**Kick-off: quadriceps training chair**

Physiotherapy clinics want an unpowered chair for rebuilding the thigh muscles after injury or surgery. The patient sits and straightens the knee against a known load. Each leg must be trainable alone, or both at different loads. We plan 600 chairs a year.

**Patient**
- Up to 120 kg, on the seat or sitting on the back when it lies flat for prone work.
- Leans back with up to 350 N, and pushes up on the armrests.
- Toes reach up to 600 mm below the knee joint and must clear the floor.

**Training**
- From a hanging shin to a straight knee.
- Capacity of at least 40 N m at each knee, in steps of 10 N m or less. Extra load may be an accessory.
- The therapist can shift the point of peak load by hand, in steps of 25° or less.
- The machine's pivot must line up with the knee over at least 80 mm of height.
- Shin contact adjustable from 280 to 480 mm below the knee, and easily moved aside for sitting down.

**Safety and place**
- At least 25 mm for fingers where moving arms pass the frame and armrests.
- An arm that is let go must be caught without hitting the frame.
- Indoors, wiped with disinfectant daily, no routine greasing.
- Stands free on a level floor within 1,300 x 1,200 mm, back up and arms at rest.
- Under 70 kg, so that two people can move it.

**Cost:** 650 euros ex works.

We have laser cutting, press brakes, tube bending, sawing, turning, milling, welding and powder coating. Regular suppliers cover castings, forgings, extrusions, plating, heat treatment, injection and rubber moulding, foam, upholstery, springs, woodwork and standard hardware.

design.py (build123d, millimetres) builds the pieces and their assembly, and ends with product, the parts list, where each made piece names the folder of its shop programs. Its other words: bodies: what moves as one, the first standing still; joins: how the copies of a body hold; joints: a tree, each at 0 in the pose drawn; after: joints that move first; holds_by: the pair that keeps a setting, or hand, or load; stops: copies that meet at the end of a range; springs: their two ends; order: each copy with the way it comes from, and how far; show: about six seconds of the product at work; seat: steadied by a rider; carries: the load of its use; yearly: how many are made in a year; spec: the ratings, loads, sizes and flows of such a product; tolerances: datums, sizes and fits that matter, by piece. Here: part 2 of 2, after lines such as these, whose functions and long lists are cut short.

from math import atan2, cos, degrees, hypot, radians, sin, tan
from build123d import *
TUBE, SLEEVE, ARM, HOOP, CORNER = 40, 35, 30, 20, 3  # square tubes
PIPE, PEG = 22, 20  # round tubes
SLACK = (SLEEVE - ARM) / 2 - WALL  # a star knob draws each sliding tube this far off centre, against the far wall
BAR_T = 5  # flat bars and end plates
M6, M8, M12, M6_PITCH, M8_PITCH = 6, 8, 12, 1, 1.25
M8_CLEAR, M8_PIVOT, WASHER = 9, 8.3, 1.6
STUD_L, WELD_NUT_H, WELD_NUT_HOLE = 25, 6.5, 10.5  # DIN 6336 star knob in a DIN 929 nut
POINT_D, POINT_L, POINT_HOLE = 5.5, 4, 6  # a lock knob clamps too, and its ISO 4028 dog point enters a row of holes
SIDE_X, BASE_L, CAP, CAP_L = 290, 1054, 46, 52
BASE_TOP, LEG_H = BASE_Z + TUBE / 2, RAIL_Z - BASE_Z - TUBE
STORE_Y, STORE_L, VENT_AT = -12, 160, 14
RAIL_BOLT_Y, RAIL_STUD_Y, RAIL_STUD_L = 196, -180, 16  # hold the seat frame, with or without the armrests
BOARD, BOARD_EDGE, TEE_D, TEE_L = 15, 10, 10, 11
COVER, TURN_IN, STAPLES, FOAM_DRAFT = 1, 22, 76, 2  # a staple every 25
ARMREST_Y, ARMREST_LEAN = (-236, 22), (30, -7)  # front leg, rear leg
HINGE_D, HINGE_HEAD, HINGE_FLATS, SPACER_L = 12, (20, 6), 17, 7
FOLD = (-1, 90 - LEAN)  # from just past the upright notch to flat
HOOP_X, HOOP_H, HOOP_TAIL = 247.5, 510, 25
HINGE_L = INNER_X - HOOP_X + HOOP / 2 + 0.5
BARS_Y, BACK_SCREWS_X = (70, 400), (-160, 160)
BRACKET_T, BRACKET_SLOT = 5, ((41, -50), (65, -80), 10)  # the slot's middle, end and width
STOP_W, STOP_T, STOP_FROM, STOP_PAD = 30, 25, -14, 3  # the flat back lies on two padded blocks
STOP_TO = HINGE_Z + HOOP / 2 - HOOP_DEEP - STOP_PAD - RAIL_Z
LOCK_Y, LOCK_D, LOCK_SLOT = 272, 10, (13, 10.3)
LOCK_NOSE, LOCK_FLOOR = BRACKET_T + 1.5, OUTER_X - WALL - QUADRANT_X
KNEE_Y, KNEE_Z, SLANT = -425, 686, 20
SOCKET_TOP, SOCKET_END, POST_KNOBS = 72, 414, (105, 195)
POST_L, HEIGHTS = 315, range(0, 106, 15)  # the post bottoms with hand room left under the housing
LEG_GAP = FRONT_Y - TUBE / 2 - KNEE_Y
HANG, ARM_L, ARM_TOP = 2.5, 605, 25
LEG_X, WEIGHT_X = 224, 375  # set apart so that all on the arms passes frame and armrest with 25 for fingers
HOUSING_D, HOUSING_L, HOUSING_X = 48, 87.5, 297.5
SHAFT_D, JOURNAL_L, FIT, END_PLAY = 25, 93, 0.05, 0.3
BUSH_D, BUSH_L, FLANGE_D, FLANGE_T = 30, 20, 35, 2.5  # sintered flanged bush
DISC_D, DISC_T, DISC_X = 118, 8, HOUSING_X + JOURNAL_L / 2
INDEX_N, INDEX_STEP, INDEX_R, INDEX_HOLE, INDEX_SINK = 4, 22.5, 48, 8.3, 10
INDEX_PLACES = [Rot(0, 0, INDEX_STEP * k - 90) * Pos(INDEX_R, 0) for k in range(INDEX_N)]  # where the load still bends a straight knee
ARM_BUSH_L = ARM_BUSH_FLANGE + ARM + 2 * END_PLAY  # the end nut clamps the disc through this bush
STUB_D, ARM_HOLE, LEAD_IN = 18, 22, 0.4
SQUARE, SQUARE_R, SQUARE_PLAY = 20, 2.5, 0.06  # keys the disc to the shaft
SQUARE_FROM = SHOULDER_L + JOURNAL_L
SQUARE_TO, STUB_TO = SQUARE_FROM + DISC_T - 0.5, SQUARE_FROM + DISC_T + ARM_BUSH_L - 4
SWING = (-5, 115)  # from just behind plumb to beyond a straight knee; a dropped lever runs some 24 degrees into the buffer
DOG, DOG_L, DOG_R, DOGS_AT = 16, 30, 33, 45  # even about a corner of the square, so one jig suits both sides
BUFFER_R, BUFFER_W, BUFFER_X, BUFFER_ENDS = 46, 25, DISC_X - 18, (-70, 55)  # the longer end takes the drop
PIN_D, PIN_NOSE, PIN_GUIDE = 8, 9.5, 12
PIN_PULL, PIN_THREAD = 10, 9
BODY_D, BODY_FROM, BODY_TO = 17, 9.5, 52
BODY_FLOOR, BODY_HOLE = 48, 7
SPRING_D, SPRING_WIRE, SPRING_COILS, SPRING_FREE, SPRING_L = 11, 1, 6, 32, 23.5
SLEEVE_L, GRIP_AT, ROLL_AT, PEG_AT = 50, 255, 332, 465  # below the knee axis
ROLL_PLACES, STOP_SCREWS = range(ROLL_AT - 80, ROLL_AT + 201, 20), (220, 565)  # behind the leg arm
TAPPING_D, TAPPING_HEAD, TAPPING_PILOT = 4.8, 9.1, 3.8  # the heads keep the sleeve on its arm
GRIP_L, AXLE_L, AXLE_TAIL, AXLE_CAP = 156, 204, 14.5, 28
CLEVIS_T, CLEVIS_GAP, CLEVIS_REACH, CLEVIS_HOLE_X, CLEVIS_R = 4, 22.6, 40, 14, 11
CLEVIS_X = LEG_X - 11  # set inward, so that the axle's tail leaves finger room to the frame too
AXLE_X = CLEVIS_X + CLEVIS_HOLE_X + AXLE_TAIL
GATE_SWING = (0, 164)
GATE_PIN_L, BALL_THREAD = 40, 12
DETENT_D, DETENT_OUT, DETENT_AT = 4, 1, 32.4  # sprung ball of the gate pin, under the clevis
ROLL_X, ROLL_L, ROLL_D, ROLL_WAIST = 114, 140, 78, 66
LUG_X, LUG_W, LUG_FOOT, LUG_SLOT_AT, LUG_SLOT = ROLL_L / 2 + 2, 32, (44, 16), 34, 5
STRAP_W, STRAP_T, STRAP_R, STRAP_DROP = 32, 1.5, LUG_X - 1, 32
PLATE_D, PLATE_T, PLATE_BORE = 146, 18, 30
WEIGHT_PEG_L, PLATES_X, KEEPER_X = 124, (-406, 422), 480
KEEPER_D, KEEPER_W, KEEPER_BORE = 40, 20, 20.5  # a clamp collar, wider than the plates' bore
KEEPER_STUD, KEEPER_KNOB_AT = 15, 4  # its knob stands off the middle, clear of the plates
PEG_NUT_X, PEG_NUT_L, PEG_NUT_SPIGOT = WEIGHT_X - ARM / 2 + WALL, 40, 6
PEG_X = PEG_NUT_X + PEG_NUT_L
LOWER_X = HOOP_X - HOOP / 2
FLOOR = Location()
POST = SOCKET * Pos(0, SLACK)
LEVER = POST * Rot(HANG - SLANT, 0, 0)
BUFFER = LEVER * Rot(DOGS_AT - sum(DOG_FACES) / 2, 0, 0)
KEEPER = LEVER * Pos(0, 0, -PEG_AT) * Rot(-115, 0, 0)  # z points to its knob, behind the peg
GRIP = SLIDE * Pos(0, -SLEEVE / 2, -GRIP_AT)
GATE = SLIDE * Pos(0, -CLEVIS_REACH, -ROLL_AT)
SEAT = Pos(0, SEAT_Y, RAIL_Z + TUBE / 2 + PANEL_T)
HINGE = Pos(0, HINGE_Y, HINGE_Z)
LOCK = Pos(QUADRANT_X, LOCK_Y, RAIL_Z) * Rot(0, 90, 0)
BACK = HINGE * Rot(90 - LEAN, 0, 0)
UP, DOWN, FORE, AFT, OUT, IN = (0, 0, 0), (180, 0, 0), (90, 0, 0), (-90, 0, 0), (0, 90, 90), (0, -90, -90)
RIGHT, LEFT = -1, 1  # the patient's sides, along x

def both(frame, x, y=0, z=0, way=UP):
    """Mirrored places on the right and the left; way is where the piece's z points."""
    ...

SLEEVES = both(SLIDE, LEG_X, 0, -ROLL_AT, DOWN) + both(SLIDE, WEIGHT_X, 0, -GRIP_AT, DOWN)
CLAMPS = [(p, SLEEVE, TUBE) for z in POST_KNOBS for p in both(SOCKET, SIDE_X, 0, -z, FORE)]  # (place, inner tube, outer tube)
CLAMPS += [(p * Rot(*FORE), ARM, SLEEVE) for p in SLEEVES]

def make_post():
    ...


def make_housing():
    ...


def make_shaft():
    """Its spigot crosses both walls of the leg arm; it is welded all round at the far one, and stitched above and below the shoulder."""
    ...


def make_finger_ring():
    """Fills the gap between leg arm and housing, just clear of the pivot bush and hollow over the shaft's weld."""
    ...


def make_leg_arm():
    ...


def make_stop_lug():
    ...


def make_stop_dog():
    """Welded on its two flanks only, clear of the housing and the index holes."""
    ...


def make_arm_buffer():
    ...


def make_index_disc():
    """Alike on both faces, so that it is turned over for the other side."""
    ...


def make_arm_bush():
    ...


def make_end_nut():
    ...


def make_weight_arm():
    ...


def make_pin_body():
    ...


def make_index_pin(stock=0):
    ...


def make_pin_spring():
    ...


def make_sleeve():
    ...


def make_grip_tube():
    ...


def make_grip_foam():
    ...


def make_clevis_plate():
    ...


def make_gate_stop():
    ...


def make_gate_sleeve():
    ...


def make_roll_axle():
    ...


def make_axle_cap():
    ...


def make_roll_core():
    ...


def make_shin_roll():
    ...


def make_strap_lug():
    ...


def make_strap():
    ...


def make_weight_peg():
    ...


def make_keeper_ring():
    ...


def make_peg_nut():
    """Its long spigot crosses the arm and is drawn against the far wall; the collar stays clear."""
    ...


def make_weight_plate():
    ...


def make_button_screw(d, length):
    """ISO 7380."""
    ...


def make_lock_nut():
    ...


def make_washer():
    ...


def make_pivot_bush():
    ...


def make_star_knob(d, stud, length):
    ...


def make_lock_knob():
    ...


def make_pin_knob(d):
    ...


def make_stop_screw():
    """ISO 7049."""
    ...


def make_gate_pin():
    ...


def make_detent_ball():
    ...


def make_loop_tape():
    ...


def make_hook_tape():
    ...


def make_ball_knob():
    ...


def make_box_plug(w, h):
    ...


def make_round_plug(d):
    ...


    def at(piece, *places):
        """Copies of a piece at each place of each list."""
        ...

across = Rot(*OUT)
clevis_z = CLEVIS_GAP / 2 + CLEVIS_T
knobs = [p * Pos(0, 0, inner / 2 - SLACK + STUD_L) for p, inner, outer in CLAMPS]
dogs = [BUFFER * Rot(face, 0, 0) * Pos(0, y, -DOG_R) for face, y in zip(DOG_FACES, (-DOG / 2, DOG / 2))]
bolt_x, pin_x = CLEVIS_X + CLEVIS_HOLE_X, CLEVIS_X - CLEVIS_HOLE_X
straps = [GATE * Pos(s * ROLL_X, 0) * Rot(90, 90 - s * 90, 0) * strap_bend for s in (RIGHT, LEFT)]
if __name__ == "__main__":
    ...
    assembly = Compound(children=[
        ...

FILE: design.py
        *at(make_lock_knob(), knobs[2:6]),  # Lock knob
        *at(make_post(), both(POST, SIDE_X)),  # Post
        *at(make_housing(), both(POST, HOUSING_X + HOUSING_L / 2, way=OUT)),  # Housing
        *at(make_stop_lug(), [p * across for p in both(BUFFER, BUFFER_X)]),  # Stop lug
        *at(make_arm_buffer(), [p * across for p in both(BUFFER, BUFFER_X)]),  # Arm buffer

        *at(make_pivot_bush(), both(LEVER, HOUSING_X - HOUSING_L / 2, way=IN), both(LEVER, HOUSING_X + HOUSING_L / 2, way=OUT)),  # Pivot bush
        *at(make_leg_arm(), both(LEVER, LEG_X, way=(0, 0, 180))),  # Leg arm
        *at(make_stop_screw(), *[both(LEVER, LEG_X, ARM / 2, -z, AFT) for z in STOP_SCREWS]),  # Stop screw
        *at(make_shaft(), both(LEVER, LEG_X + ARM / 2, way=OUT)),  # Shaft
        *at(make_finger_ring(), both(LEVER, LEG_X + ARM / 2, way=OUT)),  # Finger ring
        *at(make_index_disc(), [LEVER * Pos(x, 0) * Rot(*IN) for x in (-DISC_X, DISC_X + DISC_T)]),  # Index disc
        *at(make_stop_dog(), *[both(p, DISC_X - DOG_L / 2) for p in dogs]),  # Stop dog
        *at(make_arm_bush(), both(LEVER, DISC_X + DISC_T, way=OUT)),  # Arm bush
        *at(make_end_nut(), both(LEVER, DISC_X + DISC_T + ARM_BUSH_L, way=OUT)),  # End nut
        *at(make_weight_arm(), both(LEVER, WEIGHT_X, way=(0, 0, 90))),  # Weight arm
        *at(make_box_plug(ARM, ARM), both(LEVER, LEG_X, 0, ARM_TOP), both(LEVER, WEIGHT_X, 0, ARM_TOP)),  # Arm plug
        *at(make_pin_body(), both(LEVER, DISC_X, 0, -INDEX_R, OUT)),  # Pin body
        *at(make_index_pin(), both(LEVER, DISC_X, 0, -INDEX_R, OUT)),  # Index pin
        *at(make_pin_spring(), both(LEVER, DISC_X + BODY_FLOOR - SPRING_L, 0, -INDEX_R, OUT),
            [LOCK * Pos(0, 0, LOCK_FLOOR - SPRING_L)]),  # Pin spring
        *at(make_pin_knob(25), both(LEVER, DISC_X + BODY_TO, 0, -INDEX_R, OUT)),  # Pin knob
        *at(make_sleeve(), SLEEVES),  # Sleeve
        *at(make_grip_tube(), both(GRIP, WEIGHT_X, way=FORE)),  # Grip tube
        *at(make_grip_foam(), both(GRIP, WEIGHT_X, -3, way=FORE)),  # Grip foam
        *at(make_clevis_plate(), both(GATE, CLEVIS_X, 0, CLEVIS_GAP / 2), both(GATE, CLEVIS_X, 0, -clevis_z)),  # Clevis plate
        *at(make_gate_stop(), both(GATE, pin_x, (PIPE + BAR_T) / 2)),  # Gate stop

        *at(make_gate_sleeve(), both(GATE, bolt_x, 0, -CLEVIS_GAP / 2)),  # Gate sleeve
        *at(make_button_screw(M8, 45), both(GATE, bolt_x, 0, clevis_z)),  # Gate bolt
        *at(make_washer(), both(GATE, bolt_x, 0, -clevis_z, DOWN)),  # Gate washer
        *at(make_lock_nut(), both(GATE, bolt_x, 0, -clevis_z - WASHER, DOWN)),  # Gate nut
        *at(make_gate_pin(), both(GATE, pin_x, 0, clevis_z)),  # Gate pin
        *at(make_detent_ball(), both(GATE, pin_x, (M8 - DETENT_D) / 2 + DETENT_OUT, clevis_z - DETENT_AT)),  # Detent ball
        *at(make_ball_knob(), both(GATE, pin_x, 0, clevis_z)),  # Ball knob
        *at(make_roll_axle(), both(GATE, AXLE_X, way=IN)),  # Roll axle
        *at(make_axle_cap(), both(GATE, AXLE_X - AXLE_L, way=IN)),  # Axle cap
        *at(make_round_plug(PIPE), both(GATE, AXLE_X, way=OUT), both(GRIP, WEIGHT_X, -GRIP_L, way=FORE)),  # Tube plug
        *at(make_roll_core(), both(GATE, ROLL_X - ROLL_L / 2, way=OUT)),  # Roll core
        *at(make_shin_roll(), both(GATE, ROLL_X - ROLL_L / 2, way=OUT)),  # Shin roll
        *at(make_strap_lug(), both(GATE, ROLL_X - LUG_X, way=OUT), both(GATE, ROLL_X + LUG_X, way=OUT)),  # Strap lug
        *at(make_strap(), straps),  # Strap
        *at(make_loop_tape(), straps),  # Loop tape
        *at(make_hook_tape(), straps),  # Hook tape
        *at(make_peg_nut(), both(LEVER, PEG_NUT_X, 0, -PEG_AT, OUT)),  # Peg nut
        *at(make_weight_peg(), both(LEVER, PEG_X, 0, -PEG_AT, OUT)),  # Weight peg
        *at(make_button_screw(M8, 12), both(LEVER, WEIGHT_X - ARM / 2, 0, -PEG_AT, IN)),  # Peg bolt
        *at(make_round_plug(PEG), both(FLOOR, SIDE_X, STORE_Y, BASE_TOP + STORE_L),
            both(LEVER, PEG_X + WEIGHT_PEG_L, 0, -PEG_AT, OUT)),  # Peg plug
        *at(make_keeper_ring(), both(KEEPER, KEEPER_X, 0, (KEEPER_BORE - PEG) / 2, OUT)),  # Keeper ring

        *at(make_star_knob(25, M6, KEEPER_STUD), both(KEEPER, KEEPER_X + KEEPER_KNOB_AT, 0, PEG / 2 + KEEPER_STUD)),  # Keeper knob
        *at(make_weight_plate(), [Pos(x, 0, (PEG - PLATE_BORE) / 2) * LEVER * Pos(0, 0, -PEG_AT) * across for x in PLATES_X],
            both(FLOOR, SIDE_X, STORE_Y, BASE_TOP + PLATE_T / 2, DOWN)),  # Weight plate
    ])


def point(frame, x=0, y=0, z=0):
    return list((frame * Pos(x, y, z)).position)


def along(frame, x=0, y=0, z=0):
    return list((frame * Pos(x, y, z)).position - frame.position)


def put(way, *copies, travel=100):
    return {"put": list(copies), "from": way, "travel": travel}


def group(name, first, *steps):
    return {"group": name, "steps": [{"put": [first]}, *steps]}


def copies(name, first, last):
    return [f"{name}-{k}" for k in range(first, last + 1)]


def one_side(s):
    """Bodies, joins, joints and assembly of one side."""
    def c(name, pair=0):
        return f"{name}-{2 * pair + (3 + s) // 2}"

    def b(name):
        return f"{'right' if s < 0 else 'left'} {name}"

    def joint(name, kind, on, moves, at, axis, **more):
        return {"name": b(name), "type": kind, "on": on if on == "frame" else b(on), "moves": b(moves), "at": at, "axis": axis, **more}

    def stop(name, at, *between):
        return {"joint": b(name), "at": at, "between": list(between)}

    def slack(*knobs):
        return {b(f"{knob} clamp"): 360 * (1 + POINT_L / M8_PITCH * (knob in ("lower", "roll"))) for knob in knobs}

    out, inward, top = [s, 0, 0], [-s, 0, 0], [0, 0, 1]
    up, down, fore, aft, post_up = along(LEVER, z=1), along(LEVER, z=-1), along(LEVER, y=-1), along(LEVER, y=1), along(POST, z=1)
    rear, rail = b("rear leg-1").capitalize(), b("seat rail-1").capitalize()
    knobs = list(zip(("upper", "lower", "roll", "grip"), ("frame", "frame", "carrier", "grip"), CLAMPS[s > 0::2]))
    lowest = POST_L - (LEG_GAP - (SLEEVE / 2 + SLACK) * cos(radians(SLANT))) / sin(radians(SLANT))
    roll_range = [ROLL_AT - STOP_SCREWS[1] + (SLEEVE_L + TAPPING_HEAD) / 2, ROLL_AT - STOP_SCREWS[0] - (SLEEVE_L + TAPPING_HEAD) / 2]
    keeper_range = [s * PLATES_X[s > 0] + (PLATE_T + KEEPER_W) / 2 - KEEPER_X, PEG_X + WEIGHT_PEG_L - KEEPER_W / 2 - KEEPER_X]
    pressed = {b("detent"): DETENT_OUT}
    grip_range = [GRIP_AT - PEG_AT + (SLEEVE_L + PEG) / 2, GRIP_AT - INDEX_R - (SLEEVE_L + BODY_D) / 2]
    return {
        "bodies": {
            b("post"): [c("Post"), c("Housing"), c("Stop lug"), c("Arm buffer"), c("Pivot bush"), c("Pivot bush", 1)],
            b("leg lever"): [c(n) for n in ("Leg arm", "Arm plug", "Shaft", "Finger ring", "Index disc", "Arm bush", "End nut")]
            + [c(n, k) for n in ("Stop dog", "Stop screw") for k in (0, 1)],
            b("weight lever"): [c(n) for n in ("Weight arm", "Pin body", "Pin spring", "Peg nut", "Weight peg", "Peg bolt")]
            + [c("Weight plate"), c("Arm plug", 1), c("Peg plug", 1)],
            b("keeper"): [c("Keeper ring")],
            b("index pin"): [c("Index pin"), c("Pin knob")],
            b("grip"): [c("Sleeve", 1), c("Weld nut", 3), c("Grip tube"), c("Grip foam"), c("Tube plug", 1)],
            b("carrier"): [c(n) for n in ("Sleeve", "Clevis plate", "Gate stop", "Gate sleeve", "Gate bolt", "Gate washer", "Gate nut")]
            + [c("Weld nut", 2), c("Clevis plate", 1)],
            b("axle"): [c("Roll axle"), c("Axle cap"), c("Tube plug")],
            b("roll"): [c("Roll core"), c("Shin roll")],
            b("cuff"): [c("Strap lug"), c("Strap lug", 1), c("Strap"), c("Loop tape"), c("Hook tape")],
            b("gate pin"): [c("Gate pin"), c("Ball knob")], b("detent ball"): [c("Detent ball")],
            b("upper knob"): [c("Star knob")], b("lower knob"): [c("Lock knob")], b("roll knob"): [c("Lock knob", 1)],
            b("grip knob"): [c("Star knob", 1)], b("keeper knob"): [c("Keeper knob")]},
        "joins": [
            *[[*pair, "weld"] for pair in (  # MIG, in jigs; the shaft is held by its square
                (c("Front leg"), c("Base rail")), (rear, c("Base rail")), (c("Storage peg"), c("Base rail")),
                (rail, c("Front leg")), (rail, rear), (c("Bracket"), rail), (c("Back stop"), c("Bracket")), (c("Rail stud"), rail),
                (c("Socket"), c("Front leg")), (c("Socket"), rail), (c("Weld nut"), c("Socket")), (c("Weld nut", 1), c("Socket")),
                (c("End plate"), "Cross tube-1"), (c("End plate", 1), "Cross tube-2"), (c("Side bar"), "Bearer-1"), (c("Side bar"), "Bearer-2"),
                (c("Housing"), c("Post")), (c("Shaft"), c("Leg arm")), (c("Pin body"), c("Weight arm")), (c("Weight peg"), c("Peg nut")),
                (c("Weld nut", 2), c("Sleeve")), (c("Clevis plate"), c("Sleeve")), (c("Clevis plate", 1), c("Sleeve")),
                (c("Weld nut", 3), c("Sleeve", 1)), (c("Grip tube"), c("Sleeve", 1)), (c("Axle cap"), c("Roll axle")),
                (c("Stop lug"), c("Housing")), (c("Stop dog"), c("Index disc")), (c("Stop dog", 1), c("Index disc")),
                (c("Gate stop"), c("Clevis plate")), (c("Gate stop"), c("Clevis plate", 1)),
                (c("Armrest plug"), c("Armrest")), (c("Armrest plug", 1), c("Armrest")))],
            *[[*pair, "press"] for pair in (  # the bushes are pressed; soft pieces are stretched on or pushed in by hand
                (c("Foot cap"), c("Base rail")), (c("Foot cap", 1), c("Base rail")), (c("Rail plug"), rail), (c("Collar"), c("Socket")),
                (c("Hoop plug"), "Back hoop-1"), (c("Arm plug"), c("Leg arm")), (c("Arm plug", 1), c("Weight arm")),
                (c("Peg plug"), c("Storage peg")), (c("Peg plug", 1), c("Weight peg")), (c("Arm buffer"), c("Stop lug")),
                (c("Tube plug"), c("Roll axle")), (c("Tube plug", 1), c("Grip tube")), (c("Grip foam"), c("Grip tube")),
                (c("Armrest foam"), c("Armrest")), (c("Finger ring"), c("Shaft")), (c("Pivot bush"), c("Housing")), (c("Pivot bush", 1), c("Housing")))],
            [c("Shin roll"), c("Roll core"), "overmould"], [c("Stop pad"), c("Back stop"), "glue"],
            *[[c("Strap"), c(tape), "sew"] for tape in ("Loop tape", "Hook tape")],  # the loop tape's box stitch also shuts the strap's eye
            *[[c("Strap"), c("Strap lug", k), "tie"] for k in (0, 1)],  # wound round the bar of each lug
            [c("Weight plate"), c("Weight peg"), "rests"], [c("Weight plate", 1), c("Base rail"), "rests"]],
        "joints": [
            joint("height", "slide", "frame", "post", point(POST, s * SIDE_X, 0, -POST_KNOBS[1]), post_up, comes_out=True,
                  range=[lowest, HEIGHTS[-1]], after=slack("upper", "lower"), holds_by=[c("Star knob"), c("Post")]),
            joint("knee", "hinge", "post", "leg lever", point(LEVER, s * SIDE_X), [-1, 0, 0], range=SWING, holds_by="hand"),
            joint("index", "hinge", "leg lever", "weight lever", point(LEVER, s * WEIGHT_X), [-1, 0, 0],
                  after={b("index pull"): PIN_PULL}, holds_by=[c("Index pin"), c("Index disc")]),
            joint("index pull", "slide", "weight lever", "index pin", point(LEVER, s * WEIGHT_X, 0, -INDEX_R), out, range=[0, PIN_PULL]),
            joint("grip height", "slide", "weight lever", "grip", point(LEVER, s * WEIGHT_X, 0, -GRIP_AT), up, range=grip_range,
                  after=slack("grip"), holds_by=[c("Star knob", 1), c("Weight arm")]),
            joint("roll height", "slide", "leg lever", "carrier", point(LEVER, s * LEG_X, 0, -ROLL_AT), up, range=roll_range,
                  after=slack("roll"), holds_by=[c("Sleeve"), c("Leg arm")]),
            joint("gate", "hinge", "carrier", "axle", point(GATE, s * (CLEVIS_X + CLEVIS_HOLE_X)), along(LEVER, z=s), range=GATE_SWING,
                  after=pressed | {b("gate pull"): GATE_PIN_L - CLEVIS_T}, holds_by=[c("Gate pin"), c("Roll axle")]),
            joint("gate pull", "slide", "carrier", "gate pin", point(GATE, s * (CLEVIS_X - CLEVIS_HOLE_X)), up, range=[0, GATE_PIN_L - CLEVIS_T],
                  after=pressed, holds_by=[c("Detent ball"), c("Clevis plate", 1)], comes_out=True),
            joint("detent", "slide", "gate pin", "detent ball", point(GATE, s * (CLEVIS_X - CLEVIS_HOLE_X), 0, CLEVIS_GAP / 2 + CLEVIS_T - DETENT_AT),
                  fore, range=[0, DETENT_OUT]),
            joint("roll turn", "hinge", "axle", "roll", point(GATE, s * ROLL_X), [1, 0, 0]),
            joint("cuff turn", "hinge", "axle", "cuff", point(GATE, s * ROLL_X), [1, 0, 0], slack=True),
            joint("keeper place", "slide", "weight lever", "keeper", point(KEEPER, s * KEEPER_X), out, range=keeper_range, comes_out=True,
                  after=slack("keeper"), holds_by=[c("Keeper knob"), c("Weight peg")]),
            joint("keeper clamp", "screw", "keeper", "keeper knob", point(KEEPER, s * (KEEPER_X + KEEPER_KNOB_AT), 0, KEEPER_D / 2), along(KEEPER, z=1),
                  pitch=M6_PITCH, range=[0, (KEEPER_D - PEG) / 2 / M6_PITCH * 360], comes_out=True),
            *[joint(f"{name} clamp", "screw", on, f"{name} knob", point(place, z=outer / 2), along(place, z=1), pitch=M8_PITCH,
                    range=[0, ((outer - inner) / 2 + SLACK + WELD_NUT_H + 1) / M8_PITCH * 360], comes_out=True)
              for name, on, (place, inner, outer) in knobs]],
        "stops": [
            stop("height", lowest, c("Post"), c("Front leg")), stop("keeper place", keeper_range[0], c("Keeper ring"), c("Weight plate")),
            *[stop("roll height", roll_range[k], c("Sleeve"), c("Stop screw", 1 - k)) for k in (0, 1)],
            *[stop("knee", SWING[k], c("Stop dog", k), c("Arm buffer")) for k in (0, 1)],
            stop("index pull", 0, c("Pin knob"), c("Pin body")), stop("index pull", PIN_PULL, c("Index pin"), c("Pin body")),
            stop("grip height", grip_range[0], c("Sleeve", 1), c("Peg nut")), stop("grip height", grip_range[1], c("Sleeve", 1), c("Pin body")),
            stop("gate pull", 0, c("Ball knob"), c("Clevis plate")), stop("gate", 0, c("Roll axle"), c("Gate stop"))],
        "springs": [{"copy": c("Pin spring"), "from": [b("weight lever"), point(LEVER, s * (DISC_X + BODY_FLOOR), 0, -INDEX_R)],
                     "to": [b("index pin"), point(LEVER, s * (DISC_X + BODY_FLOOR - SPRING_L), 0, -INDEX_R)]}],
        "frame steps": [
            group(b("armrest"), c("Armrest"), *[put(along(Rot(lean, 0, 0), z=-1), c("Armrest plug", k)) for k, lean in enumerate(ARMREST_LEAN)],
                  {"put": [c("Armrest foam")], "along": c("Armrest")}),
            group(b("bracket"), c("Bracket"), put(inward, c("Back stop"))),
            group(b("side"), c("Base rail"), put(top, c("Front leg"), rear, c("Storage peg")), put(top, rail), put(inward, "@" + b("bracket")),
                  put(inward, c("Rail stud")), put([0, -1, 0], c("Socket")), put(along(POST, y=-1), c("Weld nut"), c("Weld nut", 1)),
                  put(out, "@" + b("armrest")), put(out, c("Armrest bolt"), c("Armrest bolt", 1), c("Rail bolt"), *[c("Tie bolt", k) for k in range(4)]),
                  put(inward, *[c("Crush sleeve", k) for k in range(7)]))],  # the sleeves slide on over their bolts
        "bolt steps": [
            *[put(inward, c(name, k)) for k in range(4) for name in ("Tie washer", "Dome nut")],
            put(inward, *[c(name, k) for k in (0, 1) for name in ("Armrest nut", "Rail nut")]),
            put([0, -1, 0], c("Foot cap")), put([0, 1, 0], c("Foot cap", 1), c("Rail plug")), put(top, c("Peg plug"), c("Stop pad")),
            put(post_up, c("Collar"))],
        "hinge steps": [put(top, c("Hinge spacer"), travel=50), put(inward, c("Hinge pin")), put(out, c("Hinge washer")), put(out, c("Hinge bolt"))],
        "lever steps": [
            group(b("housing"), c("Housing"), put(down, c("Stop lug"))),
            group(b("post"), c("Post"), put(post_up, "@" + b("housing")), put(inward, c("Pivot bush")), put(out, c("Pivot bush", 1), c("Arm buffer"))),
            group(b("disc"), c("Index disc"), put(inward, c("Stop dog"), c("Stop dog", 1))),
            group(b("clevis"), c("Gate stop"), put(up, c("Clevis plate")), put(down, c("Clevis plate", 1))),
            group(b("carrier"), c("Sleeve"), put(aft, c("Weld nut", 2)), put(fore, "@" + b("clevis"))),
            group(b("leg lever"), c("Leg arm"), put(out, c("Shaft")), put(out, c("Finger ring"), travel=200), put(up, c("Arm plug"))),
            group(b("grip"), c("Sleeve", 1), put(aft, c("Weld nut", 3)), put(fore, c("Grip tube")),
                  put(fore, c("Grip foam"), travel=200), put(fore, c("Tube plug", 1))),
            group(b("peg"), c("Peg nut"), put(out, c("Weight peg")), put(out, c("Peg plug", 1))),
            group(b("weight lever"), c("Weight arm"), put(out, c("Pin body")), put(up, c("Arm plug", 1)),
                  put(inward, c("Pin spring")), put(inward, c("Index pin")), put(out, c("Pin knob")),
                  put(down, "@" + b("grip"), travel=ARM_L), put(aft, c("Star knob", 1)), put(out, "@" + b("peg")), put(inward, c("Peg bolt"))),
            group(b("roll"), c("Roll core"), put(out, c("Shin roll"), travel=200)),  # foamed round the core in its mould
            group(b("axle"), c("Roll axle"), put(inward, c("Axle cap")),
                  *[put(out, part, travel=250) for part in (c("Strap lug"), "@" + b("roll"), c("Strap lug", 1), c("Tube plug"))],
                  put(up, c("Gate sleeve")),
                  *[{"put": [c(name)], "in_place": "threaded"} for name in ("Strap", "Loop tape", "Hook tape")]),  # the tapes are sewn on first
            group(b("gate"), "@" + b("carrier"), put(fore, "@" + b("axle")),
                  put(up, c("Gate bolt")), put(down, c("Gate washer")), put(down, c("Gate nut"))),
            {"group": b("pinned gate"), "steps": [{"put": [c("Gate pin"), c("Detent ball")]}, put(up, c("Ball knob")),
                                                  put(down, "@" + b("gate")) | {"aside": {c("Detent ball"): along(LEVER, y=-DETENT_OUT)}}]},
            put(post_up, "@" + b("post"), travel=POST_L), put(along(POST, y=-1), c("Star knob"), c("Lock knob")),
            put(inward, "@" + b("leg lever"), travel=200),
            *[put(out, part) for part in ("@" + b("disc"), c("Arm bush"), "@" + b("weight lever"), c("End nut"))],
            put(down, "@" + b("pinned gate"), travel=ARM_L),  # with the arm swung up
            put(aft, c("Lock knob", 1), c("Stop screw"), c("Stop screw", 1)),
            put(out, c("Weight plate"), travel=200), put(out, c("Keeper ring")), put(along(KEEPER, z=1), c("Keeper knob"), travel=30),
            put(top, c("Weight plate", 1), travel=200)]}


SIDES = {key: right | left if key == "bodies" else right + left for (key, right), left in zip(one_side(RIGHT).items(), one_side(LEFT).values())}
STEEL, WHITE = "mild steel S235", "#eaf3ec paint"
DETENT_PIN = "detent pin 8 x 40 with sprung ball and M8 stud", "stainless steel 303", "stainless steel"
MADE = [
    (STEEL, WHITE, "Base rail, Front leg, Right rear leg, Left rear leg, Right seat rail, Left seat rail, Socket, Storage peg, "
                   "Cross tube, End plate, Bearer, Side bar, Armrest, Back stop, Sleeve, Grip tube, Clevis plate, Gate stop, "
                   "Roll axle, Axle cap, Weight peg, Peg nut"),
    ("structural steel S355", WHITE, "Back hoop, Lower bar, Upper bar, Quadrant, Bracket, Armrest plug"),
    (STEEL, "zinc steel", "Crush sleeve, Gate sleeve"), (STEEL, "chrome", "Post, Pin body, Strap lug"),
    ("structural steel S355", "chrome", "Leg arm, Weight arm, Shaft, Housing, Index disc, Stop lug, Stop dog"),
    ("free-cutting steel 11SMnPb30", "chrome", "End nut"), ("aluminium 6061-T6", "aluminium", "Keeper ring"),
    ("steel C45", "blackened steel", "Index pin, Back pin"), ("alloy steel 42CrMo4", "zinc steel", "Hinge pin"),
    ("spring steel", "steel", "Pin spring"), ("phosphor bronze", "bronze", "Arm bush"), ("cast iron", "#0f7058 paint", "Weight plate"),
    ("plywood", "plywood", "Seat board, Back board"), ("foam", "#e8dfb8 plastic", "Seat foam, Back foam"),
    ("fabric", "#9db2c6 plastic", "Seat cover, Back cover"),  # vinyl-coated cloth
    ("ABS", "#9db2c6 plastic", "Seat panel, Back panel"),
    ("foam", "black rubber", "Armrest foam, Grip foam, Shin roll"), ("rubber", "black rubber", "Collar"),
    ("rubber NBR", "black rubber", "Arm buffer, Finger ring"), ("rubber NBR", "light grey plastic", "Stop pad"),  # all 90 Shore A
    ("PVC", "black plastic", "Roll core"), ("fabric", "black fabric", "Strap")]


def unit(name, material, finish, *threads):
    """A bought part; a thread is (male, d, pitch, from z, to z)."""
    return {"bought": name, "material": material, "finish": finish,
            "threads": [{"male": male, "d": d, "pitch": pitch, "from": [0, 0, a], "to": [0, 0, z]} for male, d, pitch, a, z in threads]}


def fits(datums, *features, faces=()):
    """A round feature is (point on it, band) or (point on it, band, zone of position)."""
    return {"general": "ISO 2768-mK", "datums": datums, "features": [*[dict(zip(("at", "size", "position"), f)) for f in features], *faces]}


def square_faces(across, z):
    return [{"at": point(p, z=z), "place": SQUARE_PLAY / 4} for p in PolarLocations(across / 2, 4)]


# Hinge bolts, peg bolts, end nuts (40 N m) and the knobs of the pins go on with thread lock
product = {
    "name": "Quadriceps training chair",
    "yearly": 600,
    "pieces": {
        **{name: {"folder": name.lower().replace(" ", "_"), "material": material, "finish": finish}
           for material, finish, names in MADE for name in names.split(", ")},
        **{name: {"bought": size, "finish": "zinc steel"} for size, names in (
            ("ISO7380 M8x12", "Hinge bolt, Peg bolt"), ("ISO7380 M8x20", "Back screw"), ("ISO7380 M8x45", "Gate bolt"),
            ("ISO7380 M8x55", "Tie bolt, Rail bolt, Seat screw"), ("ISO7380 M8x70", "Armrest bolt"), ("DIN1587 M8", "Dome nut"),
            ("ISO7040 M8", "Armrest nut, Rail nut, Gate nut"), ("ISO7089 M8", "Tie washer, Hinge washer, Gate washer"),
            ("TAPPING 4.8x9.5", "Stop screw")) for name in names.split(", ")},
        **{name: unit(f"ribbed tube plug {size}", "TPE", "black plastic") for name, size in (
            ("Rail plug", "40 x 40"), ("Arm plug", "30 x 30"), ("Hoop plug", "30 x 20"), ("Tube plug", "22 round"), ("Peg plug", "20 round"))},
        "Foot cap": unit("square tube ferrule 40 x 40", "rubber", "black rubber"),
        "Hinge spacer": unit("nylon spacer 20 x 13 x 7", "PA6", "white plastic"),
        "Pivot bush": unit("oil-filled flanged bush 25 x 30 x 20, flange 35 x 2.5", "sintered bronze", "bronze"),
        "Staple": unit("staple 12.8 x 10", STEEL, "zinc steel"),
        "Tee nut": unit("pronged tee nut M8 x 11", STEEL, "zinc steel", (False, M8, M8_PITCH, 1.5, -TEE_L)),
        "Weld nut": unit("weld nut DIN 929 M8", STEEL, WHITE, (False, M8, M8_PITCH, -0.9, WELD_NUT_H)),
        "Star knob": unit("star knob DIN 6336 40 with steel stud M8 x 25", "PA6", "black plastic", (True, M8, M8_PITCH, 0, -STUD_L)),
        "Lock knob": unit("star knob DIN 6336 40 with steel stud M8 x 25 and dog point", "PA6", "black plastic", (True, M8, M8_PITCH, 0, -STUD_L)),
        "Keeper knob": unit("star knob DIN 6336 25 with steel stud M6 x 15", "PA6", "black plastic", (True, M6, M6_PITCH, 0, -KEEPER_STUD)),
        **{name: unit(f"star knob DIN 6336 {d} with steel bush M6", "PA6", "black plastic", (False, M6, M6_PITCH, 0, PIN_THREAD + 1))
           for name, d in (("Pin knob", 25), ("Back knob", 40))},
        "Rail stud": unit("weld stud ISO 13918 M8 x 16", STEEL, "steel", (True, M8, M8_PITCH, 0, RAIL_STUD_L)),
        "Upright stop": unit("weld pin ISO 13918 UD 10 x 16", STEEL, WHITE),
        "Gate pin": unit(*DETENT_PIN, (True, M8, M8_PITCH, BALL_THREAD, 0)), "Detent ball": unit(*DETENT_PIN),
        **{f"{kind} tape": unit(f"sew-on {kind.lower()} tape {STRAP_W} wide", "fabric", "black fabric") for kind in ("Hook", "Loop")},
        "Ball knob": unit("ball knob DIN 319 30 with steel bush M8", "bakelite", "black plastic", (False, M8, M8_PITCH, 0, BALL_THREAD + 2))},

    "bodies": {"frame": [],
               "back": ["Back hoop-1", "Lower bar-1", "Upper bar-1", "Quadrant-1", "Upright stop-1", *copies("Hoop plug", 1, 2),
                        "Back board-1", "Back foam-1", "Back cover-1", "Back panel-1",
                        *copies("Back screw", 1, 4), *copies("Tee nut", 5, 8), *copies("Staple", STAPLES + 1, 2 * STAPLES)],
               "back pin": ["Back pin-1", "Back knob-1"], **SIDES["bodies"]},
    "joins": [*SIDES["joins"], *[[name, "Back hoop-1", "weld"] for name in ("Lower bar-1", "Upper bar-1", "Quadrant-1")],
              ["Upright stop-1", "Quadrant-1", "weld"],
              *[[f"{pad} {layer}-1", f"{pad} board-1", "glue"] for pad in ("Seat", "Back") for layer in ("foam", "panel")],
              *[[f"Tee nut-{k}", "Seat board-1" if k < 5 else "Back board-1", "press"] for k in range(1, 9)]],  # held by prongs
    "joints": [*SIDES["joints"],
               {"name": "recline", "type": "hinge", "on": "frame", "moves": "back", "at": point(HINGE), "axis": [-1, 0, 0], "range": FOLD,
                "after": {"back pull": PIN_PULL}, "holds_by": ["Back pin-1", "Quadrant-1"]},
               {"name": "back pull", "type": "slide", "on": "frame", "moves": "back pin", "at": point(LOCK, z=STOP_T), "axis": [1, 0, 0],
                "range": [0, PIN_PULL]}],
    "stops": [*SIDES["stops"], {"joint": "recline", "at": FOLD[1], "between": ["Back hoop-1", "Stop pad-1"]},
              {"joint": "recline", "at": FOLD[0], "between": ["Upright stop-1", "Back stop-2"]},
              {"joint": "back pull", "at": 0, "between": ["Back knob-1", "Left seat rail-1"]},
              {"joint": "back pull", "at": PIN_PULL, "between": ["Back pin-1", "Left seat rail-1"]}],
    "springs": [*SIDES["springs"],
                {"copy": "Pin spring-3", "from": ["frame", point(LOCK, z=LOCK_FLOOR)], "to": ["back pin", point(LOCK, z=LOCK_FLOOR - SPRING_L)]}],
    "order": [
        *SIDES["frame steps"],
        *[group(f"tie {k}", f"Cross tube-{k}", put([-1, 0, 0], f"End plate-{2 * k - 1}"), put([1, 0, 0], f"End plate-{2 * k}")) for k in (1, 2)],
        group("seat frame", "Side bar-1", put([1, 0, 0], "Bearer-1", "Bearer-2"), put([1, 0, 0], "Side bar-2"),
              put([0, 0, 1], *copies("Crush sleeve", 15, 18))),
        {"put": ["@right side"]}, *[put([1, 0, 0], part) for part in ("@tie 1", "@tie 2", "@seat frame", "@left side")],
        *SIDES["bolt steps"],
        *[group(f"{pad} pad", f"{pad} board-1", put(along(frame, z=1), *copies("Tee nut", 4 * k + 1, 4 * k + 4)),
                put(along(frame, z=1), f"{pad} foam-1"), put(along(frame, z=1), f"{pad} cover-1"),  # and folded under
                put(along(frame, z=-1), *copies("Staple", STAPLES * k + 1, STAPLES * (k + 1))), put(along(frame, z=-1), f"{pad} panel-1"))
          for k, (pad, frame) in enumerate((("Seat", SEAT), ("Back", BACK)))],
        put([-1, 0, 0], "Pin spring-3"), put([-1, 0, 0], "Back pin-1"), put([1, 0, 0], "Back knob-1"),
        group("back", "Back hoop-1", put(along(BACK, z=-1), "Lower bar-1", "Upper bar-1"), put(along(BACK, z=-1), "Quadrant-1"),
              put([1, 0, 0], "Upright stop-1"), put(along(BACK, y=-1), *copies("Hoop plug", 1, 2))),
        {"put": ["@back"], "path": [[-BRACKET_T - 1, 0, 0], [0, 0, 150]]}, *SIDES["hinge steps"],
        put(along(BACK, z=1), "@Back pad"), put(along(BACK, z=-1), *copies("Back screw", 1, 4)),
        put([0, 0, 1], "@Seat pad", travel=300), put([0, 0, -1], *copies("Seat screw", 1, 4)),
        *SIDES["lever steps"]],

    "show": [{"move": {"right knee": 85}, "seconds": 1.2}, {"move": {"right knee": 0, "left knee": 85}, "seconds": 1.3},
             {"move": {"left knee": 0, "right index pull": PIN_PULL}, "seconds": 1}, {"move": {"right index": 22.5}, "seconds": 0.5},
             {"move": {"right index pull": 0}, "seconds": 0.3}, {"move": {"right knee": 75, "left knee": 75}, "seconds": 1.2},
             {"move": {"right knee": 0, "left knee": 0}, "seconds": 1.2}],
    "tolerances": {
        "Shaft": fits([[SHAFT_D / 2 - 1, 0, SQUARE_FROM], [(SHAFT_D - FIT) / 2, 0, JOURNAL_L]],
                      ([(SHAFT_D - FIT) / 2, 0, JOURNAL_L], "h8"), ([(STUB_D - FIT) / 2, 0, STUB_TO - 5], "h8", 0.03),
                      faces=square_faces(SQUARE - SQUARE_PLAY, SQUARE_FROM + DISC_T / 2)),
        "Housing": fits([[HOUSING_D / 2 - 4, 0, 0], [BUSH_D / 2, 0, -BUSH_L]], ([0, 0, -BUSH_L], "H7")),
        "Index disc": fits([[SQUARE, 0, 0], [SQUARE / 2, 0, DISC_T / 2], [0, SQUARE / 2, DISC_T / 2]],
                           *[(point(p, z=DISC_T / 2), "H8", 0.1) for p in INDEX_PLACES], faces=square_faces(SQUARE, DISC_T / 2)),
        "Arm bush": fits([[ARM_HOLE / 2, 0, 0], [STUB_D / 2, 0, ARM]], ([0, 0, ARM], "H7"), ([ARM_HOLE / 2 - FIT, 0, ARM], "h8")),
        "Weight arm": fits([[ARM / 2, 0, -GRIP_AT], [ARM_HOLE / 2, 1 - ARM / 2, 0]],
                           *[bore for y in (1 - ARM / 2, ARM / 2 - 1)
                             for bore in (([ARM_HOLE / 2, y, 0], "H8"), ([BODY_D / 2, y, -INDEX_R], "H8", 0.1))]),
        "Pin body": fits([[BODY_D / 2 - 2, 0, BODY_TO], [(BODY_D - FIT) / 2, 0, ARM]],
                         ([(BODY_D - FIT) / 2, 0, ARM], "h8"), ([0, 0, ARM], "H7", 0.05)),
        **{name: fits([[1, 0, 0], [(PIN_GUIDE - FIT) / 2, 0, nose + 5]],
                      ([(PIN_GUIDE - FIT) / 2, 0, nose + 5], "h7"), ([d / 2, 0, nose / 2], "h7", 0.03))
           for name, d, nose in (("Index pin", PIN_D, PIN_NOSE), ("Back pin", LOCK_D, LOCK_NOSE))},
        "Back stop": fits([[STOP_T / 2, 0, STOP_TO / 2]], ([0, 0, 0], "H8")),
        "Bracket": fits([[0, HINGE_D, BRACKET_T / 2]], ([0, 0, 0], "H8")),
        "Back hoop": fits([[HOOP_X, BARS_Y[0], HOOP / 2]],
                          *[([s * (LOWER_X + x), HINGE_D / 2, 0], "H8") for s in (RIGHT, LEFT) for x in (1, HOOP - 1)]),
        "Hinge pin": fits([[0, HINGE_D / 2 + 2, HINGE_L]], ([HINGE_D / 2 - FIT, 0, HINGE_L - 5], "h8"))},
    "carries": [{"on": ["Seat cover-1"], "newtons": 1350}, {"on": copies("Weight peg", 1, 2), "newtons": 200}],
    "seat": "Seat cover-1",
    "spec": {"size": [1060, 1120, 1175],
             "loads": [{"on": "Back cover-1", "newtons": 400, "way": [0, 1, 0]},
                       *[{"joint": f"{side} knee", "newton_metres": 49} for side in ("right", "left")]]}}
